# Robot arm for stacking filled bags

**Who and why**
- Packers of feed, fertiliser and cement still stack sacks by hand. They need a four-axis palletizing arm with a bag gripper.

**Work to do**
- Carry 180 kg at the tool flange, gripper and bags together.
- Take two bags per trip, end to end, each up to 600 × 450 × 120 mm and 40 kg. Paper or woven, often dusty.
- Stack 600 bags an hour with a 90° swing between conveyor and pallet.
- Pick from a roller conveyor 800 mm high, 2.8 m from the arm's upright axis. Rollers are 50 mm thick at 80 mm pitch, open between.
- Fill a 1,200 × 1,000 mm pallet, 150 mm high, standing on the floor with its centre 1.9 m from the axis. Stack to 2.2 m, pallet included.
- Swing through at least 280°.

**Site**
- Floor fixings within a 1.2 m square.
- The arm, without gripper and without anything it stands on, goes in by one lift of at most 1,800 kg.
- Supply: 400 V three-phase, 12 kVA; air at 6 bar.
- Abrasive dust, two shifts a day. Greasing without dismantling.
- If power or air fails, the arm stays put and no bag falls.
- Tool flange to ISO 9409-1-200-6-M12, so that plants can change grippers.

**Business**
- 400 a year.
- Factory cost at most €40,000, without the control cabinet.
- The maker builds heavy machinery and has its own machine shop. There is no budget for permanent moulds or press tools, and two fitters assemble each arm.

The designer's answer:

## From bags to joint loads

Two bags weigh 80 kg. I allow about 80 kg for the gripper, which leaves 20 kg of the 180 kg spare. Two bags per trip at 600 an hour make a 12 s cycle.

The arm is 1,350 mm from shoulder to elbow and 1,450 mm from elbow to wrist pivot. The shoulder stands 270 mm ahead of the waist axis and the tool flange 250 mm ahead of the wrist pivot. With 155° between the arms, the flange reaches 3.25 m.

Stretched out, wrist and payload load the shoulder with (60 + 180) × 9.81 × 2.73 = 6.4 kN·m. The links add about 4.3 kN·m.

## Choices that set the layout

| Question | Chosen | Rejected, and why |
|---|---|---|
| Keeping bags level | Two parallelograms | A fifth servo axis: one more motor and reducer, and each kilogram at the wrist costs the shoulder 27 N·m |
| Driving the elbow | Motor and reducer at the elbow | A third linkage from the turret: takes 92 kg off the elbow (1.2 kN·m at the shoulder), but adds a crank, a rod and two pivots to make |
| Carrying the arm's weight | Spring balancer | Nothing: over 10 kN·m on a 7 kN·m reducer. A counterweight 0.6 m behind: 4,200 / (9.81 × 0.6) = 710 kg, which breaks the lift limit |
| Reaching the top layer | 1.5 m pedestal | Floor mounting: with the forearm 15° up, the wrist pivot reaches 750 + 1,350 + 375 = 2,475 mm; the top layer needs about 2,935 mm |
| Arm material | Cast aluminium | Iron: with the same walls, the two arm castings alone would add about 270 kg and bring the lift to 1,870 kg |
| Holding bags | Two rakes that close underneath | Suction: unreliable on dusty woven sacks |

## Four drives

| Axis | Needed, N·m | Motor gives continuously, N·m | Reducer rating, N·m |
|---|---|---|---|
| Waist | 3,900 | 48 × 139.2 × 0.85 = 5,680 | 3,136; peak 7,840 |
| Shoulder | 6,500 | 48 × 159 × 0.85 = 6,490 | 7,000 |
| Elbow | 4,000 | 6,490 | 4,900 |
| Wrist | 175 | 6.4 × 68.0 × 0.85 = 370 | 490 |

- **Waist:** I estimate 3,000 kg·m² near full reach. A 90° swing in 2.2 s takes 1.3 rad/s². Two swings per 12 s give an effective 3,900 × √(4.4/12) = 2,360 N·m.
- **Elbow:** 240 × 9.81 × 1.45 = 3.4 kN·m, plus the forearm.
- **Wrist:** about 31 kg·m², turned 180° in 1.5 s.

The three large axes use the same type of 7.5 kW motor, which serves the cost aim. All four motors have brakes. Waist and wrist reducers are hollow, so that cables and the air hose can pass through them.

## Balancer and levelling rods

Three nested springs pull 15.5 kN with the lower arm upright and 28 kN with it right forward. At full stretch, 24.5 kN at 170 mm returns 4.2 kN·m. The barrel swings on trunnions between the rod post and a bracket. A nipple on top greases its bore where the piston passes; without it, the lid and its twelve screws would have to come off. With the lower arm 38° forward, the nipple feeds straight onto the piston's rim.

Payload and wrist hang about 250 mm ahead of the wrist pivot, and the payload's centre about 450 mm below it. With half a g of level braking they put 240 × 9.81 × 0.25 + 180 × 4.9 × 0.45 = 990 N·m, or about 1.0 kN·m, into the levelling chain. At the worst angles the rods' levers shrink to 190 mm and 173 mm, so they carry 5.3 kN and 5.8 kN.

The front rod is straight: a 60 × 4 mm tube with welded eyes. The rear rod bows out by 195 mm, because a straight one of the same depth would run more than 20 mm into the balancer when the arm lies forward.

The four rod ends and the balancer's eye use the same pair of 40 mm taper roller bearings. Seal lips point outward, so new grease drives old grease and dust out.

## A gripper that fits between rollers

Each jaw has eighteen 14 mm tines at 80 mm pitch, which pass through the 30 mm roller gaps. Two hold-down plates press one bag each.

A jaw cylinder pulls 1,680 N on a 108 mm lever: 181 N·m. A 40 kg bag and a hold-down at 1.5 bar, both at the tine tips, need (392 + 120) × 0.277 = 142 N·m. The weight of tines, bar and hold-down adds 9.81 × (7.1 × 0.133 + 4.4 × 0.049 + 4.0 × 0.277) = 22 N·m, which makes 164 N·m. Hold-downs at 6 bar would need 264 N·m and force the jaws open, hence the regulators.

Two-coil valves keep their position without power. Pilot check valves trap the air if the supply fails.

## What 400 a year allows

| Pieces | Material | Process |
|---|---|---|
| Turret, rod post, balancer eye | Ductile iron | Sand-cast, milled |
| Base, balancer bracket | Cast iron | Sand-cast, milled |
| Lower arm, forearm, elbow plate, rear rod, wrist housing | Aluminium A356, T6 | Sand-cast, milled |
| Pedestal | Steel S235 | Sawn tube and cut plate, welded |
| Front rod, balancer barrel | Steel S355 | Sawn tube and turned ends, welded |
| Gears | 16MnCr5 | Hobbed, hardened, ground |
| Pivot pins, wrist shaft, piston rod | 42CrMo4 | Turned, ground |
| Cable tubes, spacers, tool flange | C45 | Turned |
| Piston; bearing caps | Cast iron; 6061-T6 | Turned |
| Gripper frame | 6061-T6 | Sawn tube and laser-cut plate, welded |
| Tines, hold-down plates | Stainless 304 | Bent |
| Balancer springs | Spring steel | Coiled |
| Flat covers | S235 sheet | Laser-cut |

Sand patterns suit the volume and the ban on permanent moulds. Welded arms would take more labour per unit. The castings need draft, generally 1.5°, and 4 mm of stock on milled faces. The lower arm is a cored box with 16 mm walls; at rest about 9 kN·m bends a section modulus of 1,200 cm³, which gives 7.5 MPa, so stiffness governs.

Motors, reducers, bearings, seals, air cylinders, valves and connectors are bought.

## Cables that follow the arm

Power, signals and air enter at the rear of the base and rise through a 90 mm tube in the waist. A 60 mm hose then runs up the near side of the lower arm and across to the far side of the forearm, held by five clamps. At the shoulder it has 1,020 mm of hose for clamps that move at most 930 mm apart. Inside the forearm the leads run on toward the wrist.

## Building and servicing

1. Weld and anchor the pedestal.
2. Join turret, waist reducer and base; set them on it and add the waist motor.
3. Fit shoulder drive, lower arm and forearm.
4. Fit post, balancer and bracket. An M20 × 1.5 jacking screw through the barrel lid takes the spring load off the eye.
5. Hang the wrist, then fit elbow plate and rods.
6. Mount gripper, hose and covers; grease; zero each axis with a gauge pin.

## Check against the brief

- **180 kg:** to be tested. The elbow and wrist drives have reserve, but the shoulder has none: 6.5 kN·m to hold against 6.49 kN·m continuous. The parking positions in the controller therefore have to be set short of full stretch.
- **Two bags:** met. The rakes span 1,374 mm and cradle bags 500 mm wide and 140 mm thick.
- **600 bags an hour:** to be tested.
- **Conveyor at 2.8 m:** met; 3.12 m at that height.
- **Pallet and 2.2 m stack:** met. The lowest, nearest row needs the lower arm 87° forward and the forearm 99° below level; the limits are 95° and 110°.
- **Swing:** met, 320° against 280°.
- **Floor fixings:** met, 1.0 m square over the feet, within 1.2 m.
- **Lift:** mass met, 1,600 kg estimated against 1,800 kg; slinging the whole arm is to be tested.
- **400 V:** met, all four motors are 400 V types. **12 kVA and 6 bar air flow:** to be tested.
- **Dust and two shifts:** to be tested. **Greasing in place:** met for the reducers, the arm's pivots and the balancer's bore, through nipples. The gripper's pillow blocks and swivel eyes have none in the model yet; they must be ordered with nipples within reach.
- **Power or air failure:** missed for bags on the tine tips: the jaws hold them up to (181 − 120 × 0.277) / (392 × 0.277 + 22) − 1 = 0.13 g of vertical braking, short of the 1 g that I allow for. Brakes, valves and check valves are there; holding is to be tested.
- **Tool flange:** met, six M12 threads on a 200 mm circle round a 125 mm centring bore.
- **€40,000:** not costed; the parts list has to be priced before release. Shared motors, shared pivots and sand patterns serve it.
- **400 a year, two fitters:** assembly time to be tested.

The changes that I name for release aren't in the model yet: it still has the present end stops and the 63 mm jaw cylinders on their present mounts and levers.

Weak spots, all of them still open:

- Opening tines dip below the bags. Bags therefore drop about 125 mm, or 245 mm beside one already laid. The buyer has to say whether filled paper bags bear this; if not, the tines need shorter toes.
- A stop buffer absorbs an estimated 1.4 kJ. The waist at 130°/s carries ½ × 3,000 × 2.27² = 7.7 kJ, so a runaway crushes it. At the motor's top 3,400 rpm it would carry ½ × 3,000 × 2.56² = 9.8 kJ. Before release, the waist needs end stops that take this plus the motor's push and leave at least 280° of swing. The present ones miss this; the buffers' stroke and the force on the lugs have to be worked out. The shoulder and elbow stops need the same sum, with the arm's weight added.
- Top speeds last only moments. The controller has to limit waist acceleration to 2.5 rad/s², or 3,000 × 2.5 = 7,500 N·m, because the motor's peak of 119 × 139.2 × 0.85 = 14,080 N·m would overload the reducer. That limit is only 4% under the reducer's 7,840 N·m and rests on my estimate of 3,000 kg·m², so the inertia at full reach has to be worked out before it is set.
- Hard vertical braking may ease the jaws open if the load lies on the tine tips. Before release, jaw cylinders of 80 mm bore must replace the 63 mm ones, on mounts that keep them clear of a 140 mm bag, and with longer levers: 2,720 N × 0.108 = 294 N·m only equals the (2 × 392 + 120) × 0.277 + 2 × 22 = 294 N·m needed at 1 g. The regulators stay, since hold-downs at 6 bar would then need (2 × 392 + 4 × 120) × 0.277 + 2 × 22 = 394 N·m. The mounts, levers and rod ends for the larger cylinders have to be worked out. Whether an emergency stop stays below 1 g has to be tested.
- The waist reducer's bearings carry the whole arm; their tilting load needs the supplier's confirmation.

design.py (build123d, millimetres) builds the pieces and their assembly, and ends with product, the parts list, where each made piece names the folder of its shop programs. Its other words: bodies: what moves as one, the first standing still; joins: how the copies of a body hold; joints: a tree, each at 0 in the pose drawn; after: joints that move first; loops: pins that close a linkage; couples: gears, screws, belts and cables; springs: their two ends; cables: drawn only; order: each copy with the way it comes from, and how far; show: about six seconds of the product at work; stands: false if it is held, hung or bolted down; mounted: what a wall, door or bench holds; yearly: how many are made in a year; spec: the ratings, loads, sizes and flows of such a product; drives: what moves each axis; tools: tool points with their payload; unit: two parts of one bought reducer or screw. Part 1 of 5:

FILE: design.py
"""Four-axis bag palletizer: pedestal, arm with two levelling parallelograms and a spring balancer, clamshell gripper."""

import math
from collections import defaultdict, namedtuple

from build123d import *


# Links are drawn in side view: x along the link, z along its pivots, from the arm's middle plane toward the hose's side.
# A face is a plane whose z points out of the metal; holes, seats and pads are sunk from it.
Holes = namedtuple("Holes", "face spots d depth kind sink pitch lead", defaults=("through", None, None, 0))  # sink: (diameter, height) of a spot face; lead: a chamfer at the mouth
Seat = namedtuple("Seat", "face d depth rough mouth", defaults=(0,))  # a bored recess, opened from the diameter rough; its lead-in lies mouth deep
Pad = namedtuple("Pad", "face d rough", defaults=(0,))  # a round machined face
Land = namedtuple("Land", "face length width")  # an oblong machined face
Bevel = namedtuple("Bevel", "face circles height draft", defaults=(0, None))  # the broken edge round a face; its outline runs round circles (x, y, radius), less the draft of a cast boss of that height
Turned = namedtuple("Turned", "outer inner edge blend", defaults=((), 0.6, 0))  # steps (diameter, from z, to z); blend rounds the largest step
Bearing = namedtuple("Bearing", "name bore od width inner_width outer_width outer_grams inner_grams")
Seal = namedtuple("Seal", "shaft od width grams")
Pivot = namedtuple("Pivot", "bearing seal shoulder back end cap_d cap_t cap_circle bolt bolt_length washer_t apart", defaults=(0,))  # apart: between the cups of a pair that stands back to back
Stop = namedtuple("Stop", "inner half")  # the radius at which its buffers begin, and half the angle of the lug that carries them
Motor = namedtuple("Motor", "name square flange_t spigot circle screw length shaft shaft_length key keyway_shaft keyway_hub end_screw socket grams")
Reducer = namedtuple("Reducer", "name ratio od pilot flange_from flange_to length case_circle case_screw case_count output output_circle output_screw output_count bore grams")
Stage = namedtuple("Stage", "module pinion_teeth gear_teeth z width motor_z sleeve spigot circle screw hub seal tube_bore tube_flange tube_circle tube_screw drain drain_d")


def polar(radius, angle, centre=(0, 0)):
    return (centre[0] + radius * math.cos(math.radians(angle)), centre[1] + radius * math.sin(math.radians(angle)))


def ring(diameter, count, start=None, centre=(0, 0)):
    """Spots on a bolt circle; they straddle the x axis unless start says otherwise."""
    return [polar(diameter / 2, (180 / count if start is None else start) + 360 * k / count, centre) for k in range(count)]


def corners(along, across, centre=(0, 0)):
    return [(centre[0] + i * along / 2, centre[1] + j * across / 2) for i, j in ((1, 1), (-1, 1), (-1, -1), (1, -1))]


def round_bevel(face, radius, height=0, draft=None):
    return Bevel(face, [(0, 0, radius)], height, draft)


def oblong_bevel(face, size, radius, height=0):
    return Bevel(face, [(*spot, radius) for spot in corners(size[0] - 2 * radius, size[1] - 2 * radius)], height)


def upper(z, centre=(0, 0)):
    return Plane((*centre, z), x_dir=(1, 0, 0), z_dir=(0, 0, 1))


def under(z, centre=(0, 0)):
    return Plane((*centre, z), x_dir=(1, 0, 0), z_dir=(0, 0, -1))


def wall(origin, azimuth, lean=0):
    """An upright face that looks toward azimuth and leans back by lean; its y points up."""
    out = Vector(*polar(math.cos(math.radians(lean)), azimuth), math.sin(math.radians(lean)))
    return Plane(origin, x_dir=(*polar(1, azimuth + 90), 0), z_dir=out)


# Fasteners: ISO 261 pitches, ISO 273 medium clearance, ISO 4762 and ISO 4017 heads, ISO 7089 washers, ISO 10511 nuts
PITCH = {3: 0.5, 4: 0.7, 5: 0.8, 6: 1, 8: 1.25, 10: 1.5, 12: 1.75, 16: 2, 20: 2.5, 24: 3}
CLEAR = {3: 3.4, 4: 4.5, 5: 5.5, 6: 6.6, 8: 9, 10: 11, 12: 13.5, 16: 17.5, 20: 22}
CAP_HEAD = {3: (5.5, 2.5), 4: (7, 3), 5: (8.5, 4), 6: (10, 5), 8: (13, 6), 10: (16, 8), 12: (18, 10), 16: (24, 14)}
HEX_HEAD = {16: (24, 10), 20: (30, 12.5)}
WASHER = {10: (10.5, 20, 2), 12: (13, 24, 2.5), 16: (17, 30, 3), 20: (21, 37, 3)}
LOCK_NUT = {4: (7, 3.2, 5), 6: (10, 5.2, 7), 8: (13, 6.8, 9.2), 24: (36, 21.5, 28.7)}
DOWEL, DOWEL_PRESS, DOWEL_SLIP = 12, 11.97, 12.03  # ISO 8735, and its two reamed holes
DOWEL_THREAD, DOWEL_THREAD_L, DIAMOND_LAND = 6, 12, 3
PLUG_D, PLUG_PITCH, PLUG_L = 20, 1.5, 10  # DIN 906
DRILL_POINT, JIG_DRILL_POINT = 140, 118
LEAD_IN = 0.8
EDGE_BREAK, EDGE_PAST = 1, 1  # the chamfer on cut edges that a hand meets, and how far it runs on where a cast or flame-cut outline strays
SLIP = 0.04  # comes off every spigot
DOWEL_M6 = 0.01
TIGHT = 0.02  # m6, on every shaft that carries a bearing
SHIM_T = 0.5  # chosen from 0.1 to 1 to take the play out of taper roller bearings
FACE_CORD, FACE_GROOVE = 2, 1.6  # O-rings between flat faces

# Castings
DRAFT = 1.5
STOCK = 4
ROOT_R = 6

# Axes and links
PEDESTAL_H = 1500
SHOULDER = (-270, 750)
LOWER_L = 1350
FORE_L = 1450
WRIST_OUT = 250
FLANGE_DOWN = 190
REAR_CRANK = polar(650, 22)  # shoulder to post, and elbow to the plate's rear pin
FRONT_CRANK = polar(410, 140)  # elbow to the plate's front pin, and wrist pivot to horn
LOWER_ANGLE = 128  # from +x, as seen from the hose's side
FORE_ANGLE = 235
WAIST_RANGE = 160
LEAN_RANGE = (-46, 95)  # the lower arm, forward from upright
FOLD_RANGE = (30, 155)  # between the two arms
WRIST_RANGE = 360

# Drives
LARGE_MOTOR = Motor("AC servo motor 400 V 7.5 kW, 48 N m and 26 A at 1500 rpm, 119 N m and 65 A at peak, up to 3400 rpm, with oil seal, 24 V brake and absolute encoder", 180, 20, 114.3, 200, 12, 310, 35, 79, (10, 8, 50), 5, 3.3, 10, 40, 35000)
SMALL_MOTOR = Motor("AC servo motor 400 V 2 kW, 6.4 N m and 6 A at 3000 rpm, 19 N m and 20 A at peak, up to 5000 rpm, with oil seal, 24 V brake and absolute encoder", 130, 12, 110, 145, 8, 215, 22, 55, (6, 6, 32), 3.5, 2.8, 6, 23, 9000)
SPIGOT_H = 4
MOTOR_COLLAR = 7
ENCODER_SOCKET, SOCKET_H, SOCKET_SIDE = 17, 18, 24
WAIST_REDUCER = Reducer("hollow cycloidal reducer, size 320C, 35.61 to 1, 3136 N m", 35.61, 440, 370, 75, 110, 175, 410, 16, 12, 310, 250, 16, 12, 104, 80000)
SHOULDER_REDUCER = Reducer("cycloidal reducer, size 700N, 159 to 1, 7000 N m", 159, 395, 350, 40, 70, 170, 374, 12, 16, 300, 220, 16, 12, 58, 102000)
ELBOW_REDUCER = Reducer("cycloidal reducer, size 500N, 159 to 1, 4900 N m", 159, 325, 280, 40, 70, 137, 305, 12, 16, 240, 190, 16, 12, 58, 57000)
WRIST_REDUCER = Reducer("hollow cycloidal reducer, size 50C, 32.54 to 1, 490 N m", 32.54, 222, 176, 30, 50, 85, 200, 10, 8, 140, 94, 10, 8, 43, 14600)
PILOT_L = 18  # of a reducer's case
OUTPUT_SEAT, GREASE_ROOM = 8, 14
INPUT_GEAR_L = 120
WAIST_STAGE = Stage(4, 22, 86, 191, 30, 268, 150, 116, 134, 8, 60, Seal(100, 120, 12, 91), 90, 130, 116, 6, (0, -100), 12)
WRIST_STAGE = Stage(2, 34, 71, 100, 18, 155, 74, 50, 63, 5, 40, Seal(40, 62, 7, 27), 30, 62, 52, 4, (0, 51), 6)
BACKLASH = 0.08  # of the module
TUBE_FLANGE_T, TUBE_PILOT_L, TUBE_GROOVE_Z, TUBE_GROOVE_W = 8, 14, 6, 3.15
END_WASHER_T = 5
ROOF_GAP = 10  # over a centre gear

# Pivots: z runs from the face that carries the pin out to the cap
ROD_PIVOT = Pivot(Bearing("30208", 40, 80, 19.75, 18, 16, 139, 281), Seal(50, 72, 8, 37), 16, 62, 75, 112, 8, 98, 16, 110, 6)
WRIST_PIVOT = Pivot(Bearing("30210", 50, 90, 21.75, 20, 17, 178, 362), Seal(60, 80, 8, 39), 24, 56, 68, 140, 8, 120, 0, 0, 0)
ELBOW_PIVOT = Pivot(Bearing("30214", 70, 125, 26.25, 24, 21, 412, 838), Seal(80, 100, 10, 62), 19, 79.5, 98, 170, 10, 150, 20, 140, 8, 8)  # its load centres lie 60 apart, for the 300 N m with which the rods tilt the plate
EYE_GAP = 5
PIN_SEAT, PIN_BOSS_T = 20, 46
SEAL_Z, TRUNNION_SEAL_Z, WRIST_SEAL_Z, SEAL_SHOULDER = 7, 25, 13, 3
CUP_BACK, CUP_FRONT = 5, 3.5  # how wide a shoulder may bear on each end of an outer ring
BALANCER_SPIGOT, BALANCER_SEAT, BALANCER_PRESS, BALANCER_BOLT_L = 50, 76, 0.07, 30  # 28 kN press the seat's edge with 55 MPa and bend the pin with 100 MPa
CAP_SCREW, CAP_FLOOR = 6, 5.5

# End stops: a cast lug with a buffer on each flank meets a cast striker just beyond the controller's range.
# A drive's peak torque presses a buffer with 63 kN at most. A buffer takes about 1.4 kJ, and a harder blow crushes it between the lugs; no screw bears the load.
BUFFER, BUFFER_T, BUFFER_PLATE, BUFFER_SCREWS = (80, 50), 45, 4, [(-20, 0), (20, 0)]
STOP_MARGIN, STOP_CORNER, STOP_ROOT, STOP_CLEAR, LUG_BACKING, LUG_CORE = 1.5, 8, 4, 6, 150, 36
WAIST_STOP, SHOULDER_STOP, ELBOW_STOP = Stop(270, 5.5), Stop(216, 9), Stop(194, 10)

# Zeroing: a gauge pin passes through two reamed holes across each joint, with the waist and the wrist at 0, the lower arm upright and the forearm square to it
ZERO_PIN, WRIST_ZERO_PIN, ZERO_DEPTH = 8, 6, 16
WAIST_ZERO_Z, SHOULDER_ZERO_R, ELBOW_ZERO_R, WRIST_ZERO = 290, 228, 210, (-117, 0)

# Pedestal
PEDESTAL_W, TOP_T, TOP_STOCK = 860, 28, 2
LEG_W, TUBE_WALL, TUBE_R = 180, 8, 16
RAIL_H, RAIL_W = 160, 80
FOOT_W, FOOT_T, FOOT_R, ANCHOR_PITCH = 320, 20, 20, 260
LEG_PITCH = PEDESTAL_W - LEG_W
LEG_L = PEDESTAL_H - TOP_T - FOOT_T
RAIL_L = LEG_PITCH - LEG_W
RAIL_OUT = PEDESTAL_W / 2 - TUBE_R
BASE_BOLTS = corners(580, 460) + corners(460, 580)
BASE_DOWELS = [(290, -290), (-290, 290)]  # a round pin and a diamond pin
TOP_FACE = Land(upper(TOP_T), PEDESTAL_W + 4, PEDESTAL_W + 4)
ANCHOR_HOLES = Holes(upper(FOOT_T), corners(ANCHOR_PITCH, ANCHOR_PITCH), CLEAR[20], FOOT_T)
FOOT_BEVEL = oblong_bevel(upper(FOOT_T), (FOOT_W, FOOT_W), FOOT_R)
TOP_BEVELS = [oblong_bevel(face, (PEDESTAL_W, PEDESTAL_W), TUBE_R) for face in (under(0), upper(TOP_T))]
TOP_HOLES = [Holes(upper(TOP_T), BASE_BOLTS, 20, TOP_T, "tapped through"), Holes(upper(TOP_T), BASE_DOWELS, DOWEL_PRESS, TOP_T, "reamed through")]
RAIL_VENT = Holes(wall((0, -RAIL_H / 2, 0), -90), [(0, 0)], 8, TUBE_WALL)
AIR_UNIT_HOLES = Holes(wall((RAIL_W / 2, 0, 0), 0), [(-30, -130), (-30, -10)], 6, TUBE_WALL, "tapped through")

# Base: z from its underside
BASE_W, BASE_T = 660, 35
DRUM_R, DRUM_H, CUP_R = 272, 322, 240
BASE_WALL = 22
DECK_Z = 180
WAIST_Z = 217  # the waist reducer's output face
LUG_W, LUG_OUT, LUG_H, FORK_W, FORK_H = 200, 420, 160, 140, 118
GUSSET_OUT, GUSSET_Y, GUSSET_T = 200, 310, 24
BOX_OUT, BOX_W, BOX_H, BOX_WALL = 500, 380, 175, 18
PANEL_Z, PANEL, PANEL_R, PANEL_WINDOW, SHEET_T = 92, (350, 140), 8, (280, 116), 3
HATCH_X, HATCH_Z, HATCH, HATCH_WINDOW = 400, 92, (130, 124), (96, 96)
DRAIN_Z, DRAIN_COVER, DRAIN_OUT = 210, (60, 64), 284
SLOPE = math.tan(math.radians(DRAFT))
PANEL_FACE = wall((BOX_OUT - SLOPE * (PANEL_Z + STOCK), 0, PANEL_Z), 0, DRAFT)
HATCH_FACE = wall((HATCH_X, SLOPE * (HATCH_Z + STOCK) - BOX_W / 2, HATCH_Z), -90, DRAFT)
DRAIN_FACE = wall((0, SLOPE * (DRAIN_Z + STOCK) - DRAIN_OUT, DRAIN_Z), -90, DRAFT)
PANEL_SCREWS = Holes(PANEL_FACE, corners(320, 110), 6, 12, "tapped")
HATCH_SCREWS = Holes(HATCH_FACE, corners(114, 96), 5, 11, "tapped")
DRAIN_SCREWS = Holes(DRAIN_FACE, [(-20, 20), (20, 20)], 5, 11, "tapped")
DRAIN_THREAD = Holes(DRAIN_FACE, [(0, -8)], PLUG_D, PLUG_L + 4, "tapped", pitch=PLUG_PITCH)
CAM_Z, CAM_ANGLES = 276, range(-61, -33, 9)  # threads in the drum for the cam of a zone switch
CONNECTOR_SPOTS, CONNECTOR_CUTOUT, CONNECTOR_HOLES, CONNECTOR_FLANGE, CONNECTOR_H = [(105, 0), (35, 0), (-35, 0)], (35, 82), (32, 103), (43, 117), 130  # size 16B
AIR_INLET, AIR_INLET_D = (-100, 0), 20
BOARD, BOARD_R, BOARD_T, BOARD_HOLES, BOARD_HOLE_D, BOARD_PLUG, STANDOFF_H = (86, 86), 3, 1.6, corners(76, 76), 3.2, (0, 32), 10
CELL_SPOTS, CELL_PEGS, CELL_PEG_D = [(-26, 2), (-26, -20)], [(2.75, 6), (49.25, -6)], 2.6  # two AA holders

# Turret: in the base's coordinates
PLATE_Z, PLATE_T = 330, 50
PLATE_RIM = [(0, 0, 345), (-400, 80, 125), (-290, -170, 100), (195, -480, 55), (475, -480, 55)]
DOME_R, DOME_Z = 255, 470
WAIST_MOTOR_ANGLE, WAIST_MOTOR_BOSS, WAIST_MOTOR_BOSS_R = 45, (200, 200), 30
CHEEK_RIM = [(-440, 360, 22), (-120, 360, 22), (*SHOULDER, 250), (-640, 470, -190)]
CHEEK_RIB = [(-370, 360, 22), (-170, 360, 22), (*SHOULDER, 200)]
CHEEK_POCKET = [(-356, 400, 16), (-270, 400, 16), (-150, 540, 14), (*SHOULDER, -200), (-386, 542, 16)]
ARM_OUTPUT = 48  # the output faces of shoulder and elbow reducer, beside the middle plane
CASE_FACE = ARM_OUTPUT - SHOULDER_REDUCER.flange_to
CHEEK_FRONT, CHEEK_MID, CHEEK_BACK, RIB_BACK = -30, -48, -70, -150
TURRET_WALL, TURRET_FLOOR = 30, 372
SHOULDER_MOTOR_FACE = -168
CHEEK_BOSS_R = SHOULDER_REDUCER.od / 2 + 4
MOTOR_BOSS_ROOT, MOTOR_BOSS_DRAFT = 5, 15
POST_Z, BRACKET_Z = 490, 385
POST_FOOT = (110, 340, -15, 145)  # x from, x to, side from, side to
BRACKET_FOOT = (160, 510, 400, 515)
POST_SCREWS, POST_DOWELS = corners(150, 108, (215, -64)), [(250, -10), (250, -118)]
BRACKET_SCREWS, BRACKET_DOWELS = [(200, -487), (335, -487), (470, -487)], [(265, -487), (405, -487)]
FOOT_H, FOOT_MARGIN, FOOT_BOSS_R = 36, 4, 20
BOSS_ROOT_Z = PLATE_Z + 10
TURRET_CLAMP = (-50, -320)

# Post and bracket: side view of the turret
POST_PIN = (SHOULDER[0] + REAR_CRANK[0], SHOULDER[1] + REAR_CRANK[1])
TRUNNION = (430, 720)
BALANCER_SIDE = 245
TRUNNION_OUT = 135
POST_RIM = [(160, 523, 24), (290, 523, 24), (*TRUNNION, 76), (*POST_PIN, 80)]
POST_MID, POST_NEAR, POST_FAR = 60, 90, 39
POST_TRUNNION_R, POST_BOSS_R, POST_BOSS_DRAFT, BRACKET_BOSS_R = 65, 71, 3, 62
POST_BORE = 76  # the cored hollow of its long boss
BRACKET_RIM = [(195, 418, 24), (475, 418, 24), (418, 795, 85), (235, 720, 75)]
BRACKET_POCKET = [(225, 470, 24), (445, 470, 24), (445, 585, 24), (235, 720, 40)]
BRACKET_MID, BRACKET_NEAR = 432, 451

# Balancer: z from the trunnions toward the eye
BARREL_D, BARREL_WALL, BARREL_BACK, BARREL_FRONT = 280, 15, -110, 370
BARREL_BORE = BARREL_D - 2 * BARREL_WALL + 0.4  # honed
HEAD_SPIGOT, HEAD_T, LID_T, VENT_D = 8, 24, 20, 6
LID_R = BARREL_D / 2 + 2
SPRING_SEAT = BARREL_FRONT - HEAD_SPIGOT
BALANCER_PIN_ANGLE = -97
BALANCER_PIN = polar(170, BALANCER_PIN_ANGLE)  # on the lower arm
BALANCER_BOSS, BALANCER_BOSS_R = polar(180, BALANCER_PIN_ANGLE), 54
PISTON_ROD_D, PISTON_ROD_L, ROD_THREAD = 40, 461, 24
PISTON_ROD_PLAY = 0.12  # before the rod is chromed and the bush pressed in
PISTON_T, PISTON_BOSS_H, NUT_SEAT, SPRING_STEP = 20, 30, 12, 6
# Together the springs pull 15.5 kN with the lower arm upright and 28 kN with it right forward: 420 to 810 MPa in the wire, and a swing of 160 MPa in a usual cycle
SPRINGS = {"Outer spring": (242, 22, 7.5, 700), "Middle spring": (192, 18, 9.25, 660), "Inner spring": (148, 14, 11.5, 630)}  # outside, wire, active coils, free length
SPRING_LIFT = {name: k * SPRING_STEP for k, name in enumerate(SPRINGS)}  # each stands on a step of its own at both ends, round the next step
SPRING_PILOTS = [(outside - 2 * wire - 1, SPRING_LIFT[name], SPRING_LIFT[name] + SPRING_STEP) for name, (outside, wire, *_) in SPRINGS.items()]
BUSH_OD, BUSH_L, BUSH_FLANGE, BUSH_FLANGE_T = 50, 40, 60, 5
NOSE_Z = 398
EYE_R, EYE_NECK, EYE_NECK_W = 60, 124, 52  # off the robot the neck rests on the bush, and the springs stay caged
BALANCER_EYE = polar(math.hypot(*BALANCER_PIN), LOWER_ANGLE + BALANCER_PIN_ANGLE, SHOULDER)
BALANCER_SPAN = math.dist(BALANCER_EYE, TRUNNION)
PISTON_Z = BALANCER_SPAN - EYE_NECK - PISTON_ROD_L - PISTON_BOSS_H
SPRING_FITTED = {name: SPRING_SEAT - PISTON_Z - 2 * lift for name, lift in SPRING_LIFT.items()}

# Lower arm; rows are (x, rear edge, front edge, far side, near side)
LOWER_ROWS = [(0, -195, 195, 44, 192), (225, -150, 213, 44, 212), (450, -98, 215, 44, 226), (675, -92, 202, 44, 228), (900, -112, 184, 44, 220), (1125, -146, 168, 44, 203), (1350, -162, 162, 44, 192)]
LOWER_MID, LOWER_CORNER, LOWER_WALL = 80, 48, 16
LOWER_WINDOWS = [(400, 55), (690, 55), (990, 25)]
WINDOW_D, WINDOW_COVER_D, WINDOW_SCREWS = 76, 120, ring(100, 4)
GREASE_ROOMS = (80, 65)  # radii at shoulder and elbow
LOWER_FAR, LOWER_NEAR, HUB_FLOOR = ARM_OUTPUT - OUTPUT_SEAT, 205, 85
HUB_R, HUB_POCKET_R, HEAD_R, HEAD_POCKET_R = 205, 174, 172, 131
EAR_NEAR = 92
LOWER_CLAMPS, CLAMP_FACE, CLAMP_BOSS_H = [(520, 130), (860, 75)], 232, 50
LIFTING_LUG = [(300, -150, 30), (380, -90, 20), (230, -130, 20)]
COVER_D, COVER_SPIGOT, COVER_FACE, COVER_CIRCLE = 330, 270, 228, 302

# Forearm; rows are (x, top edge, bottom edge, far side, near side)
FORE_ROWS = [(0, -172, 172, -84, -28), (238, -180, 148, -118, -28), (476, -170, 112, -122, 8), (714, -148, 86, -114, 41), (952, -120, 72, -104, 66), (1190, -93, 70, -94, 80), (1428, -70, 70, -86, 86)]
FORE_MID, FORE_CORNER, FORE_WALL = -57, 36, 12
FORE_NECK_ROWS, FORE_CORE_MID = [(60, -176, 168, -92, -40), (*FORE_ROWS[1][:3], -108, -38), (*FORE_ROWS[2][:3], -118, 4)], -66  # the core lies one wall inside these, so both sides thicken toward the elbow
FORE_RIBS, FORE_RIB = [(255, -42), (255, 42)], (210, 12)  # they tie the two sides together under the stop lug
FORE_WEB, FORE_WEB_FACE = (60, 320, -128, 94, 20), CASE_FACE - 3  # fills the hollow between the housing's rim and the near side
FORE_BOSS_ROOT = FORE_MID - 20
FORE_WINDOWS, FORE_WINDOW_D = [((560, -25), -127), ((1170, -12), -102)], 70  # centre and face
FORE_HATCH, FORE_HATCH_FACE = (715, -55), 50
HOUSING_R, HOUSING_BACK, MOTOR_BOSS_R, ELBOW_MOTOR_FACE = 182, -88, 135, -130
FORE_TOOLING_ROWS = [([(230, -140), (230, 105)], -122, -24), ([(1340, -35), (1340, 26)], -93, 88)]  # spots, far side, near side
FORE_CLIP, FORE_CLIP_FACE, FORE_CLIP_R = (1290, 0), -100, 28
FORE_END_R, FORE_END_FACE, FORE_END_SEAT, FORE_END_RECESS = 80, 92, 70, 70
FORE_CLAMP, FORE_CLAMP_ANGLE = (270, -100), 20

# Elbow plate and rods
ELBOW_PLATE_RIM = [(0, 0, 104), (470, -400, -500), (*REAR_CRANK, 56), (90, 660, -500), (*FRONT_CRANK, 56)]
PLATE_MID, PLATE_INNER, PLATE_OUTER, PLATE_RIB = 262, 240, 295, 20
PLATE_HUB_R, PLATE_BOSS_R = 95, 45
PLATE_CLAMP, PLATE_CLAMP_ANGLE = FRONT_CRANK, 90
ROD_BOW, ROD_DEPTH, ROD_WIDTH, ROD_WEB, ROD_EYE_R = 195, 104, 60, 24, 72
FRONT_TUBE_D, FRONT_TUBE_WALL, EYE_FLAT = 60, 4, 50

# Wrist housing: side view from its pivot
WRIST_RIM = [(0, 0, 85), (-120, -104, 20), (-352, -104, 20), (-352, -31, 20)]
HORN_RIM = [(0, 0, 85), (20, 330, -235), (*FRONT_CRANK, 58), (-352, -104, 20), (-120, -104, 20)]
CHEEK_IN, CHEEK_T, WRIST_BACK, WRIST_FRONT, WRIST_NOSE_R = 100, 35, -125, -372, 92
WRIST_BOSS_R, HORN_BOSS_R = 75, 46
WRIST_WALL, WRIST_ROOM_H = 16, 46
MESH_COVER, MESH_COVER_AT, MESH_WINDOW, MESH_WINDOW_D = (110, 70), (-305, -68), (-16, 5), 25  # over the hole through which the wrist gears' backlash is checked
TOOL_FLANGE_D, TOOL_CIRCLE, TOOL_BORE, TOOL_RECESS, TOOL_SEAT = 250, 200, 125, 11, 5  # ISO 9409-1-200-6-M12
WRIST_OUTPUT = -168

# Gripper: x along the jaws, z from the tool flange's face
ALU_T = 20
ADAPTER, ADAPTER_R = (420, 360), 20
BEAM, BEAM_WALL, BEAM_R = 60, 4, 5
SPINE_Y, END_BEAM_X, END_BEAM_L = 150, 690, 790
JAW_Y, JAW_SHAFT_D, JAW_SHAFT_L, JAW_OPEN = 310, 25, 1440, 55  # a jaw swings 70 degrees: shut, the shanks cradle a bag 500 wide, and the toes rise to tips 65 apart
JAW_SHAFT_GROUND, JAW_SHAFT_LEAD = JAW_SHAFT_D - 0.05, (0.4, 3)
JAW_SHAFT_PROFILE = [(JAW_SHAFT_GROUND / 2 - drop, side * (JAW_SHAFT_L / 2 - back)) for side in (-1, 1) for drop, back in ((0, JAW_SHAFT_LEAD[1]), (JAW_SHAFT_LEAD[0], 0))[::side]]
BLOCK_H, BLOCK_BOLTS, BLOCK_FOOT, BLOCK_PAD = 36.5, 105, (140, 38, 15), (150, 48)  # UCP205
BLOCK_RING_D = 36
JAW_Z = -2 * ALU_T - BEAM - BLOCK_H
LEVER_X, LEVER_HUB, LEVER_ARM, LEVER_ANGLE = 630, 50, 113, -97
LEVER_PIN = polar(LEVER_ARM, LEVER_ANGLE)
BAR_W, BAR_H, BAR_L, BAR_DOWN = 40, 30, 1420, 190
TINES, TINE_PITCH, TINE_D, TINE_SHANK, TINE_R, TINE_BEND, TINE_TOE = 18, 80, 14, 110, 28, 78, 175
TINE_CHAMFER = 2
TINE_SPOTS = [((k - (TINES - 1) / 2) * TINE_PITCH, 0) for k in range(TINES)]
CYLINDER_BORE, CYLINDER_STROKE, CYLINDER_W, CYLINDER_L, CYLINDER_CAP, CYLINDER_EYE, CYLINDER_NOSE = 63, 125, 75, 246, 40.5, 32, 37  # ISO 15552
ROD_END_L, ROD_END_THREAD, ROD_NUT_H, SWIVEL_W, SWIVEL_PIN, SHOULDER_SCREW_L = 64, 24, 8, 24.6, 16, 25
CYLINDER_SPAN = CYLINDER_EYE + CYLINDER_L + CYLINDER_NOSE + CYLINDER_STROKE + ROD_NUT_H + ROD_END_L
OPEN_PIN = polar(LEVER_ARM, LEVER_ANGLE + JAW_OPEN)
CYLINDER_ANCHOR = (JAW_Y + OPEN_PIN[0] - CYLINDER_SPAN, JAW_Z + OPEN_PIN[1])
CYLINDER_LUG_L, CYLINDER_LUG_DEPTHS, CYLINDER_LUG_R, CYLINDER_LUG_BLEND = 296, (50, 36), 20, 40  # a cross plate under both spines, deepest beside its ear
PRESS_X, PRESS_BRIDGE, PRESS_BODY, PRESS_STROKE, PRESS_YOKE_T = 360, (70, 360, 10), (48, 112, 190), 150, 12
PRESS_SCREWS, BRIDGE_R = corners(30, 96), 8
PRESS_BORE, PRESS_PISTON_T, PRESS_RODS = 32, 12, [(-36, 16), (0, 14), (36, 16)]
PRESS_YOKE_Z = -PRESS_BODY[2] - 4 - PRESS_YOKE_T
PRESS_PLATE, PRESS_LIP, PRESS_LIP_ANGLE, PRESS_BEND_R = (400, 220), 30, 45, 4
VALVE_X, VALVE_BLOCK, VALVE_SCREWS = 165, (70, 150, 55), corners(50, 170)
VALVE_OUTLETS, VALVE_INLETS, VALVE_PORT_H = [(16, -63 + 18 * k) for k in range(8)], [(-20, -10), (-20, 10)], 10

HOSE_D, HOSE_END, CLAMP_H, CLAMP_FOOT, CLAMP_SCREWS = 60, 40, 45, (30, 112, 10), [(0, -48), (0, 48)]
CLAMP_BOSS, CLAMP_BOSS_R = (48, 128), 22
BASE_CLIP_D, ARM_CLIP_D, CLIP_W, CLIP_WALL, CLIP_FOOT_T = 50, 25, 15, 2.8, 2
GROMMET_BORE, GROMMET_L, GROMMET_RIM, GROMMET_RIM_T = 54, 10, 6, 3
O_RING_CORD, O_RING_GROOVE, SLEEVE_DEPTH = 3, 4, 30
PLUGS = {17: (18, 40), 23: (22, 48), 40: (30, 70)}  # height and length of the angled plugs M17, M23 and M40
EARTH_STUD_IN, EARTH_COLLAR_H, EARTH_STUD_H = 9, 4, 15
EARTH_LUG_T, LOCK_WASHER = 1, (11, 6.4, 0.7)  # DIN 6798 A
SOCKET_BASE_H, HOOD_EAR_H = 29, 12
AIR_HOSE_D, AIR_TUBE_D = 10, 8
ELBOW_FITTING_H, ELBOW_FITTING_L = 18, 22


# Machined features of each piece

def case_mount(face, reducer, start=None):
    """Pilot bore and tapped ring for a reducer's case, and a bore that clears its body however the core has shifted."""
    cored = reducer.pilot - 2 * STOCK
    return [Seat(face, reducer.pilot, PILOT_L + 2, cored), Holes(face, ring(reducer.case_circle, reducer.case_count, start), reducer.case_screw, reducer.case_screw + 13, "tapped"),
            Seat(face, cored + 2, reducer.length - reducer.flange_to - 4, cored)]


def motor_mount(face, motor, start=None):
    """Pilot bore, threads and O-ring groove for a motor."""
    groove, cored = face.offset(-FACE_GROOVE), 2 * motor.shaft + 36
    return [Seat(groove, motor.spigot, SPIGOT_H, cored), Holes(face, ring(motor.circle, 4, start), motor.screw, motor.screw * 2 - 1, "tapped"), Pad(groove, round(motor.spigot) + 3 * FACE_CORD + 2, cored)]


def output_holes(face, reducer, depth):
    return Holes(face, ring(reducer.output_circle, reducer.output_count), CLEAR[reducer.output_screw], depth, sink=(32, 8))


def pin_mount(face, pivot, depth):
    """Seat and thread for a pivot pin."""
    return [Seat(face, pivot.bearing.bore, PIN_SEAT, 0), Holes(face.offset(-PIN_SEAT), [(0, 0)], pivot.bolt, depth - PIN_SEAT, "tapped through")]


def cup_ends(pivot):
    """Where the outer rings of a pivot's pair of bearings begin and end."""
    step = pivot.bearing.width - pivot.bearing.outer_width if pivot.apart else 0
    return pivot.shoulder + step, pivot.back - step


def cone_ends(pivot):
    """Where its inner rings begin and end."""
    step = 0 if pivot.apart else pivot.bearing.width - pivot.bearing.inner_width
    return pivot.shoulder + step, pivot.back - step


def cup_abutment(pivot):
    """The bore of what bears on the outer rings."""
    return pivot.bearing.od - 2 * (CUP_FRONT if pivot.apart else CUP_BACK)


def eye_bore(face, pivot, width, seal_z=SEAL_Z):
    """Bearing seat, seal seat with its shoulder, and cap screws of an eye, from the cap's side."""
    cored, mouth = pivot.seal.od - 12, pivot.end - seal_z - pivot.seal.width - 1
    seats = [(pivot.bearing.od, pivot.end - cup_ends(pivot)[0]), (cup_abutment(pivot), mouth)] if pivot.apart else [(pivot.bearing.od, mouth)]
    return [*(Seat(face, d, depth, cored) for d, depth in seats), Seat(face, pivot.seal.od, pivot.end - seal_z, cored, mouth), Seat(face, pivot.seal.od - 2 * SEAL_SHOULDER, width + 0.5, cored),
            Holes(face, ring(pivot.cap_circle, 4), CAP_SCREW, 14, "tapped")]


def grease_port(face, spot, depth):
    return Holes(face, [spot], 10, depth, "tapped through", pitch=1)


def grease_outlet(z, stage, d, depth, kind, pitch=None):
    """Under the passage in a reducer's output face, with a recess for an O-ring: new grease comes in at the roof and drives the old out here."""
    return Holes(upper(z - FACE_GROOVE), [stage.drain], d, depth, kind, (stage.drain_d + 10, 2), pitch)


def on_flank(stop, side, along, out, turn=0, centre=(0, 0)):
    """A spot along one flank of a stop's lug and out from it, with the lug turned by turn."""
    angle = turn + side * stop.half
    return polar(out, angle + side * 90, polar(stop.inner + along, angle, centre))


def lug_rim(stop, start=0):
    ends = (start + STOP_CORNER, BUFFER[0] - STOP_CORNER)
    return [(*on_flank(stop, side, along, -STOP_CORNER), STOP_CORNER) for side in (-1, 1) for along in ends[::-side]]


def buffer_holes(stop, root, tip):
    """In both flanks of a lug that stands from z = root to z = tip."""
    sense = math.copysign(1, tip - root)
    z = tip - sense * BUFFER[1] / 2
    return [Holes(wall((*on_flank(stop, side, BUFFER[0] / 2, -SLOPE * abs(z - root)), z), side * (stop.half + 90), sense * DRAFT), BUFFER_SCREWS, 6, 14, "tapped") for side in (1, -1)]


def zero_hole(face, spot, through=0, d=ZERO_PIN):
    return Holes(face, [spot], d, through or ZERO_DEPTH, "reamed through" if through else "reamed in a jig")


def plug_holes(face, spots, depth):
    """Holes by which a casting is screwed down for machining, and which are then tapped and plugged."""
    return Holes(face, spots, 10, depth, "tapped through", pitch=1)


def drum_face(z, angle):
    return wall((*polar(DRUM_R - SLOPE * (z + STOCK), angle), z), angle)


def clip_hole(face):
    return Holes(face, [(0, 0)], 6, 12, "tapped")


def tooling_holes(face, spots, depth):
    """Holes by which a casting is screwed down for machining."""
    return Holes(face, spots, 8, depth)


def centre_distance(stage):
    return stage.module * (stage.pinion_teeth + stage.gear_teeth) / 2


def roof(stage):
    return stage.z + stage.width + ROOF_GAP


def foot_land(z, foot):
    return Land(upper(z, ((foot[0] + foot[1]) / 2, -(foot[2] + foot[3]) / 2)), foot[1] - foot[0] + 16, foot[3] - foot[2] + 16)


def foot_bevel(z, foot):
    return oblong_bevel(foot_land(z, foot).face, (foot[1] - foot[0] + 2 * FOOT_MARGIN, foot[3] - foot[2] + 2 * FOOT_MARGIN), FOOT_BOSS_R, z - BOSS_ROOT_Z)


def foot_features(z, foot, screws, dowels, *ledges):
    """Sole, screw holes, dowel holes and ledges (side from, side to) of a piece that stands on the turret."""
    top = Plane((0, z + FOOT_H, 0), x_dir=(1, 0, 0), z_dir=(0, 1, 0))
    sole = Plane(((foot[0] + foot[1]) / 2, z, (foot[2] + foot[3]) / 2), x_dir=(1, 0, 0), z_dir=(0, -1, 0))
    return [Land(sole, foot[1] - foot[0] + 4, foot[3] - foot[2] + 4), Holes(top, screws, CLEAR[16], FOOT_H), Holes(top, dowels, DOWEL_SLIP, FOOT_H, "reamed through"),
            *(Land(top.shift_origin((sole.origin.X, z + FOOT_H, (far + near) / 2)), foot[1] - foot[0] + 4, near - far) for far, near in ledges)]


WAIST_LUG = (WAIST_STOP, BOX_H - 10, DRUM_H - 11)  # root and tip
SHOULDER_LUG = (SHOULDER_STOP, LOWER_MID, CASE_FACE + STOP_CLEAR)
ELBOW_LUG = (ELBOW_STOP, FORE_MID, LOWER_FAR - STOP_CLEAR)
WAIST_STRIKER = [(*on_flank(WAIST_STOP, side, along, BUFFER_T + STOP_CORNER, side * (WAIST_RANGE + STOP_MARGIN)), STOP_CORNER) for side in (1, -1) for along in (6, 57)[::side]]
WAIST_STRIKER_FACE = wall((min(WAIST_STRIKER)[0] - STOP_CORNER + SLOPE * (PLATE_Z - WAIST_ZERO_Z), 0, WAIST_ZERO_Z), 180)
WAIST_STRIKER_TIP = under(WAIST_LUG[2] - BUFFER[1], (-WAIST_STOP.inner - BUFFER[0] / 2, 0))
SHOULDER_LUG_TIP = under(SHOULDER_LUG[2], (SHOULDER_STOP.inner + BUFFER[0] / 2, 0))

BASE_BOLT_SEATS = [Pad(upper(BASE_T - 2, spot), 44, CLEAR[20]) for spot in BASE_BOLTS]
BASE_OUTPUT_HOLES = output_holes(under(DECK_Z + 2), WAIST_REDUCER, WAIST_Z - DECK_Z - 2)
BASE_FEATURES = [
    Land(under(0, ((BOX_OUT - BASE_W / 2) / 2, 0)), BOX_OUT + BASE_W / 2 + 4, 2 * LUG_OUT + 4),
    Pad(upper(WAIST_Z + OUTPUT_SEAT), WAIST_REDUCER.output + 40, 140),
    Seat(upper(WAIST_Z + OUTPUT_SEAT), WAIST_REDUCER.output, OUTPUT_SEAT, 140),
    *BASE_BOLT_SEATS, Holes(under(0), BASE_BOLTS, CLEAR[20], BASE_T), BASE_OUTPUT_HOLES, PANEL_SCREWS, HATCH_SCREWS, DRAIN_SCREWS,
    Holes(under(0), [(x, -y) for x, y in BASE_DOWELS], DOWEL_SLIP, BASE_T, "reamed through"),
    DRAIN_THREAD, Holes(DRAIN_FACE, DRAIN_THREAD.spots, PLUG_D - PLUG_PITCH, 180, "blind in a jig"),
    WAIST_OUTLET := grease_outlet(WAIST_Z, WAIST_STAGE, WAIST_STAGE.drain_d, 20, "blind"),
    zero_hole(drum_face(WAIST_ZERO_Z, 180), (0, 0)), *(Holes(drum_face(CAM_Z, angle), [(0, 0)], 8, 12, "tapped") for angle in CAM_ANGLES),
    BASE_CLIP := clip_hole(under(DECK_Z, (160, 34)).rotated((0, 0, 90))),
    EARTH_HOLE := Holes(upper(BOX_H, (440, 130)), [(0, 0)], 6, 12, "tapped"),
    BASE_PLUGS := plug_holes(upper(WAIST_Z + OUTPUT_SEAT + STOCK), ring(420, 4), WAIST_Z + OUTPUT_SEAT + STOCK - DECK_Z),
    *(WAIST_BUFFERS := buffer_holes(*WAIST_LUG)),
]

WAIST_MOTOR_AT = polar(centre_distance(WAIST_STAGE), WAIST_MOTOR_ANGLE)
WAIST_CASE_FACE = under(WAIST_Z + WAIST_REDUCER.flange_to)
WAIST_MOTOR_FACE = upper(WAIST_Z + WAIST_STAGE.motor_z, WAIST_MOTOR_AT)
WAIST_ROOF = WAIST_Z + roof(WAIST_STAGE)
CHEEK_FACE = wall((SHOULDER[0], -CASE_FACE, SHOULDER[1]), -90)
CHEEK_MOTOR_FACE = wall((SHOULDER[0], -SHOULDER_MOTOR_FACE, SHOULDER[1]), 90)
TURRET_PORTS = [grease_port(upper(DOME_Z), polar(150, angle), DOME_Z - WAIST_ROOF) for angle in (-100, -150)] + [grease_port(CHEEK_MOTOR_FACE.offset(SHOULDER_MOTOR_FACE - RIB_BACK), (0, v), 20) for v in (158, -158)]
TURRET_FOOT_HOLES = [
    Holes(upper(POST_Z), POST_SCREWS, 16, 27, "tapped"), Holes(upper(POST_Z), POST_DOWELS, DOWEL_PRESS, 25, "reamed"),
    Holes(upper(BRACKET_Z), BRACKET_SCREWS, 16, BRACKET_Z - PLATE_Z, "tapped through"), Holes(upper(BRACKET_Z), BRACKET_DOWELS, DOWEL_PRESS, 25, "reamed"),
]
TURRET_FEATURES = [
    Pad(WAIST_CASE_FACE, WAIST_REDUCER.od + 24, WAIST_REDUCER.pilot - 2 * STOCK),
    *(WAIST_CASE_MOUNT := case_mount(WAIST_CASE_FACE, WAIST_REDUCER, 0)),
    Seat(under(WAIST_ROOF), WAIST_STAGE.seal.od, WAIST_STAGE.seal.width + 2, WAIST_STAGE.seal.shaft + 6),
    Pad(WAIST_STRIKER_TIP, 90), Pad(WAIST_MOTOR_FACE, 270, 106),
    *(WAIST_MOTOR_MOUNT := motor_mount(WAIST_MOTOR_FACE, LARGE_MOTOR, 0)),
    foot_land(POST_Z, POST_FOOT), foot_land(BRACKET_Z, BRACKET_FOOT),
    *TURRET_FOOT_HOLES,
    Pad(CHEEK_FACE, SHOULDER_REDUCER.od + 15, SHOULDER_REDUCER.pilot - 2 * STOCK),
    *(SHOULDER_CASE_MOUNT := case_mount(CHEEK_FACE, SHOULDER_REDUCER)),
    Pad(CHEEK_MOTOR_FACE, 2 * MOTOR_BOSS_R + 16, 106),
    *(SHOULDER_MOTOR_MOUNT := motor_mount(CHEEK_MOTOR_FACE, LARGE_MOTOR)),
    *(TURRET_ZEROS := [zero_hole(WAIST_STRIKER_FACE, (0, 0), 65), zero_hole(CHEEK_FACE.offset(CHEEK_FRONT - CASE_FACE), (0, SHOULDER_ZERO_R), CHEEK_FRONT - CHEEK_BACK)]),
    TURRET_CLAMP_HOLES := Holes(upper(PLATE_Z + PLATE_T, TURRET_CLAMP), CLAMP_SCREWS, 6, 13, "tapped"),
    TURRET_TOOLING := tooling_holes(upper(PLATE_Z + PLATE_T), [(-330, -180), (-435, 168), (-230, 220), (-60, 305), (330, -250), (410, -350), (80, -420)], PLATE_T),
    *TURRET_PORTS,
    foot_bevel(POST_Z, POST_FOOT), foot_bevel(BRACKET_Z, BRACKET_FOOT), round_bevel(CHEEK_FACE, CHEEK_BOSS_R, CASE_FACE - CHEEK_MID),
    oblong_bevel(WAIST_MOTOR_FACE.rotated((0, 0, WAIST_MOTOR_ANGLE)), WAIST_MOTOR_BOSS, WAIST_MOTOR_BOSS_R, WAIST_MOTOR_FACE.origin.Z - BOSS_ROOT_Z),
    round_bevel(CHEEK_MOTOR_FACE, MOTOR_BOSS_R + MOTOR_BOSS_ROOT, RIB_BACK + MOTOR_BOSS_ROOT - SHOULDER_MOTOR_FACE, MOTOR_BOSS_DRAFT),
    Bevel(under(WAIST_STRIKER_TIP.origin.Z), WAIST_STRIKER, PLATE_Z - WAIST_STRIKER_TIP.origin.Z),
]

POST_FAR_FACE = under(BALANCER_SIDE - TRUNNION_OUT - ROD_PIVOT.end, TRUNNION)
POST_FEATURES = [
    Pad(upper(PLATE_OUTER, POST_PIN), 130), *pin_mount(upper(PLATE_OUTER, POST_PIN), ROD_PIVOT, PIN_BOSS_T),
    Pad(POST_FAR_FACE, 140, 60), *eye_bore(POST_FAR_FACE, ROD_PIVOT, 55, TRUNNION_SEAL_Z),
    *(POST_FOOT_FEATURES := foot_features(POST_Z, POST_FOOT, POST_SCREWS, POST_DOWELS, (POST_FOOT[2] - 1, POST_FAR - 1), (POST_NEAR + 1, POST_FOOT[3] + 1))),
    POST_TOOLING := tooling_holes(upper(POST_NEAR), [(190, 570), (320, 570), (220, 690), (310, 690), (255, 890), (415, 900)], POST_NEAR - POST_FAR),
    round_bevel(POST_FAR_FACE, POST_TRUNNION_R, POST_MID - POST_FAR_FACE.origin.Z), round_bevel(upper(PLATE_OUTER, POST_PIN), POST_BOSS_R, PLATE_OUTER - POST_MID, POST_BOSS_DRAFT),
]

BRACKET_FACE = upper(BALANCER_SIDE + TRUNNION_OUT + ROD_PIVOT.end, TRUNNION)
BRACKET_FEATURES = [
    Pad(BRACKET_FACE, 140, 60), *eye_bore(BRACKET_FACE, ROD_PIVOT, 55, TRUNNION_SEAL_Z),
    *(BRACKET_FOOT_FEATURES := foot_features(BRACKET_Z, BRACKET_FOOT, BRACKET_SCREWS, BRACKET_DOWELS, (BRACKET_NEAR + 1, BRACKET_FOOT[3] + 1))),
    BRACKET_TOOLING := tooling_holes(upper(BRACKET_NEAR), [(183, 560), (485, 560), (400, 840)], BRACKET_NEAR - BRACKET_FOOT[2]),
]

ELBOW_AT = (LOWER_L, 0)
LOWER_CLAMP_HOLES = [Holes(upper(CLAMP_FACE, spot), CLAMP_SCREWS, 6, 13, "tapped") for spot in LOWER_CLAMPS]
LOWER_FEATURES = [
    Pad(under(LOWER_FAR), 2 * HUB_R + 6, SHOULDER_REDUCER.output - 20), Seat(under(LOWER_FAR), SHOULDER_REDUCER.output, OUTPUT_SEAT, 160),
    Pad(under(LOWER_FAR, ELBOW_AT), 2 * HEAD_R + 6, ELBOW_REDUCER.output - 20), Seat(under(LOWER_FAR, ELBOW_AT), ELBOW_REDUCER.output, OUTPUT_SEAT, 130),
    Pad(upper(LOWER_NEAR, BALANCER_BOSS), 2 * BALANCER_BOSS_R + 2), Seat(upper(LOWER_NEAR, BALANCER_PIN), BALANCER_SPIGOT, BALANCER_SEAT, 0),
    Pad(upper(LOWER_NEAR, ELBOW_AT), 2 * HEAD_R, 2 * HEAD_POCKET_R), Seat(upper(LOWER_NEAR, ELBOW_AT), COVER_SPIGOT, 6, 2 * HEAD_POCKET_R - 2),
    *[Pad(holes.face, 136) for holes in LOWER_CLAMP_HOLES], *LOWER_CLAMP_HOLES,
    SHOULDER_OUTPUT_HOLES := output_holes(upper(HUB_FLOOR), SHOULDER_REDUCER, HUB_FLOOR - ARM_OUTPUT),
    ELBOW_OUTPUT_HOLES := output_holes(upper(HUB_FLOOR, ELBOW_AT), ELBOW_REDUCER, HUB_FLOOR - ARM_OUTPUT),
    Holes(upper(LOWER_NEAR, ELBOW_AT), ring(COVER_CIRCLE, 8), 10, 21, "tapped"),
    Pad(SHOULDER_LUG_TIP, 130), *(SHOULDER_BUFFERS := buffer_holes(*SHOULDER_LUG)),
    *(LOWER_ZEROS := [zero_hole(under(SHOULDER_LUG[2]), (SHOULDER_ZERO_R, 0)), zero_hole(upper(EAR_NEAR), (LOWER_L, ELBOW_ZERO_R), EAR_NEAR - LOWER_ROWS[0][3])]),
    Holes(upper(LOWER_MID + 30), [LIFTING_LUG[0][:2]], 22, 50),
    *(OUTPUT_GROOVES := [Pad(under(ARM_OUTPUT + FACE_GROOVE, centre), 2 * radius + 20, 2 * radius) for centre, radius in zip(((0, 0), ELBOW_AT), GREASE_ROOMS)]),
    *(LOWER_WINDOW_SCREWS := [Holes(under(LOWER_ROWS[0][3], centre), WINDOW_SCREWS, 5, 10, "tapped") for centre in LOWER_WINDOWS]),
    LOWER_PLUGS := plug_holes(upper(HUB_FLOOR + 2), ring(110, 3) + ring(90, 3, 0, ELBOW_AT), HUB_FLOOR + 2 - ARM_OUTPUT - GREASE_ROOM),
    *(round_bevel(under(LOWER_FAR, centre), radius, LOWER_MID - LOWER_FAR) for centre, radius in (((0, 0), HUB_R), (ELBOW_AT, HEAD_R))),
    *(round_bevel(upper(LOWER_NEAR, centre), radius, LOWER_NEAR - LOWER_MID) for centre, radius in ((BALANCER_BOSS, BALANCER_BOSS_R), (ELBOW_AT, HEAD_R))),
    Bevel(under(SHOULDER_LUG[2]), lug_rim(SHOULDER_STOP), LOWER_MID - SHOULDER_LUG[2]),
    *(oblong_bevel(holes.face, CLAMP_BOSS, CLAMP_BOSS_R, CLAMP_BOSS_H) for holes in LOWER_CLAMP_HOLES),
]

WRIST_AT = (FORE_L, 0)
FORE_PORTS = [grease_port(under(ELBOW_MOTOR_FACE), (u, 0), 33) for u in (-112, 112)]
FORE_TOOLING = [holes for spots, far, near in FORE_TOOLING_ROWS for holes in (tooling_holes(upper(near), spots, 30), tooling_holes(under(far), [(x, -y) for x, y in spots], 30))]

FORE_FEATURES = [
    Pad(upper(CASE_FACE), 2 * HOUSING_R + 6, ELBOW_REDUCER.pilot - 2 * STOCK),
    *(ELBOW_CASE_MOUNT := case_mount(upper(CASE_FACE), ELBOW_REDUCER)),
    Pad(under(ELBOW_MOTOR_FACE), 2 * MOTOR_BOSS_R + 16, 106),
    *(ELBOW_MOTOR_MOUNT := motor_mount(under(ELBOW_MOTOR_FACE), LARGE_MOTOR)),
    Pad(upper(FORE_END_FACE, WRIST_AT), 2 * FORE_END_R + 6), Pad(under(-FORE_END_FACE, WRIST_AT), 2 * FORE_END_R + 6),
    *[Seat(face, FORE_END_RECESS, FORE_END_FACE - FORE_END_SEAT, WRIST_PIVOT.bearing.bore - 2 * STOCK) for face in (upper(FORE_END_FACE, WRIST_AT), under(-FORE_END_FACE, WRIST_AT))],
    Seat(upper(FORE_END_SEAT, WRIST_AT), WRIST_PIVOT.bearing.bore, 2 * FORE_END_SEAT + 1, WRIST_PIVOT.bearing.bore - 2 * STOCK),
    Pad(upper(FORE_HATCH_FACE, FORE_HATCH), WINDOW_COVER_D + 10, WINDOW_D - 4),
    FORE_HATCH_SCREWS := Holes(upper(FORE_HATCH_FACE, FORE_HATCH), WINDOW_SCREWS, 5, 11, "tapped"),
    Pad(under(ELBOW_MOTOR_FACE, FORE_CLAMP), 136),
    FORE_CLAMP_HOLES := Holes(under(ELBOW_MOTOR_FACE, FORE_CLAMP).rotated((0, 0, FORE_CLAMP_ANGLE)), CLAMP_SCREWS, 6, 13, "tapped"),
    *(ELBOW_BUFFERS := buffer_holes(*ELBOW_LUG)),
    FORE_ZERO := zero_hole(upper(ELBOW_LUG[2]), (ELBOW_ZERO_R, 0)),
    Pad(under(FORE_CLIP_FACE, FORE_CLIP), 64),
    FORE_CLIP_HOLE := clip_hole(under(FORE_CLIP_FACE, FORE_CLIP).rotated((0, 0, 90))),
    *FORE_PORTS, *FORE_TOOLING,
    round_bevel(upper(CASE_FACE), HOUSING_R, CASE_FACE - FORE_MID), round_bevel(FORE_CLIP_HOLE.face, FORE_CLIP_R, FORE_BOSS_ROOT - FORE_CLIP_FACE),
    *(round_bevel(face, FORE_END_R, abs(face.origin.Z - FORE_MID)) for face in (upper(FORE_END_FACE, WRIST_AT), under(-FORE_END_FACE, WRIST_AT))),
    oblong_bevel(FORE_CLAMP_HOLES.face, CLAMP_BOSS, CLAMP_BOSS_R, FORE_BOSS_ROOT - ELBOW_MOTOR_FACE),
]

PLATE_HUB_FACE = upper(COVER_FACE + ELBOW_PIVOT.end)
ELBOW_PLATE_FEATURES = [
    Pad(under(COVER_FACE + EYE_GAP), 200, 88), Pad(PLATE_HUB_FACE, 200, 88), *eye_bore(PLATE_HUB_FACE, ELBOW_PIVOT, ELBOW_PIVOT.end - EYE_GAP),
    Pad(upper(PLATE_OUTER, REAR_CRANK), 96), *pin_mount(upper(PLATE_OUTER, REAR_CRANK), ROD_PIVOT, PLATE_OUTER - PLATE_INNER - STOCK),
    Pad(under(PLATE_INNER, FRONT_CRANK), 96), *pin_mount(under(PLATE_INNER, FRONT_CRANK), ROD_PIVOT, PLATE_OUTER - PLATE_INNER),
    Pad(upper(PLATE_OUTER, PLATE_CLAMP), 136),
    PLATE_CLAMP_HOLES := Holes(upper(PLATE_OUTER, PLATE_CLAMP).rotated((0, 0, PLATE_CLAMP_ANGLE)), CLAMP_SCREWS, 6, 13, "tapped"),
    ELBOW_PLATE_TOOLING := tooling_holes(upper(PLATE_MID + 6), [(-180, 160), (120, 125), (380, 175)], 24),
    *(round_bevel(face, PLATE_HUB_R, abs(face.origin.Z - PLATE_MID)) for face in (under(COVER_FACE + EYE_GAP), PLATE_HUB_FACE)),
    *(round_bevel(face, PLATE_BOSS_R, abs(face.origin.Z - PLATE_MID)) for face in (upper(PLATE_OUTER, REAR_CRANK), under(PLATE_INNER, FRONT_CRANK))),
    oblong_bevel(PLATE_CLAMP_HOLES.face, CLAMP_BOSS, CLAMP_BOSS_R, PLATE_OUTER - PLATE_MID),
]

EYE_W = ROD_PIVOT.end - EYE_GAP
ROD_ARC_R = ((LOWER_L / 2) ** 2 + ROD_BOW**2) / (2 * ROD_BOW)
ROD_ARC_CENTRE = (LOWER_L / 2, ROD_ARC_R - ROD_BOW)
REAR_ROD_FEATURES = [
    *[feature for end in ((0, 0), ELBOW_AT) for feature in (Pad(under(-EYE_W / 2, end), 150, 60), Pad(upper(EYE_W / 2, end), 150, 60), *eye_bore(upper(EYE_W / 2, end), ROD_PIVOT, EYE_W))],
    REAR_ROD_TOOLING := tooling_holes(upper(ROD_WEB / 2), [polar(ROD_ARC_R, angle, ROD_ARC_CENTRE) for angle in (-115, -90, -65)], ROD_WEB),
    *(round_bevel(face, ROD_EYE_R, EYE_W / 2) for end in ((0, 0), ELBOW_AT) for face in (under(-EYE_W / 2, end), upper(EYE_W / 2, end))),
]

FRONT_EYE_FEATURES = eye_bore(upper(EYE_W / 2), ROD_PIVOT, EYE_W)
BALANCER_EYE_FEATURES = [
    Pad(under(-EYE_W / 2), 126, 60), Pad(upper(EYE_W / 2), 126, 60), *eye_bore(upper(EYE_W / 2), ROD_PIVOT, EYE_W),
    EYE_GRUB := Holes(upper(EYE_NECK_W / 2, (EYE_NECK - 18, 0)), [(0, 0)], 6, (EYE_NECK_W - ROD_THREAD) / 2, "tapped through"),
    EYE_NECK_FACE := Pad(wall((EYE_NECK, 0, 0), 0), 80),  # faced right across, to pass the bush's flange
    EYE_THREAD := Holes(EYE_NECK_FACE.face, [(0, 0)], ROD_THREAD, 40, "tapped"),
    *(round_bevel(face, EYE_R, EYE_W / 2) for face in (under(-EYE_W / 2), upper(EYE_W / 2))),
]

WRIST_CASE_FACE = Plane((-WRIST_OUT, WRIST_OUTPUT + WRIST_REDUCER.flange_to, 0), x_dir=(1, 0, 0), z_dir=(0, -1, 0))
WRIST_MOTOR_FACE = Plane((-WRIST_OUT - centre_distance(WRIST_STAGE), WRIST_OUTPUT + WRIST_STAGE.motor_z, 0), x_dir=(1, 0, 0), z_dir=(0, 1, 0))
WRIST_ROOF_FACE = WRIST_CASE_FACE.offset(WRIST_REDUCER.flange_to - roof(WRIST_STAGE))
WRIST_SIDE = FORE_END_FACE + WRIST_PIVOT.end
WRIST_PORTS = [grease_port(WRIST_MOTOR_FACE.offset(STOCK), (150, v), 31) for v in (-45, 45)]
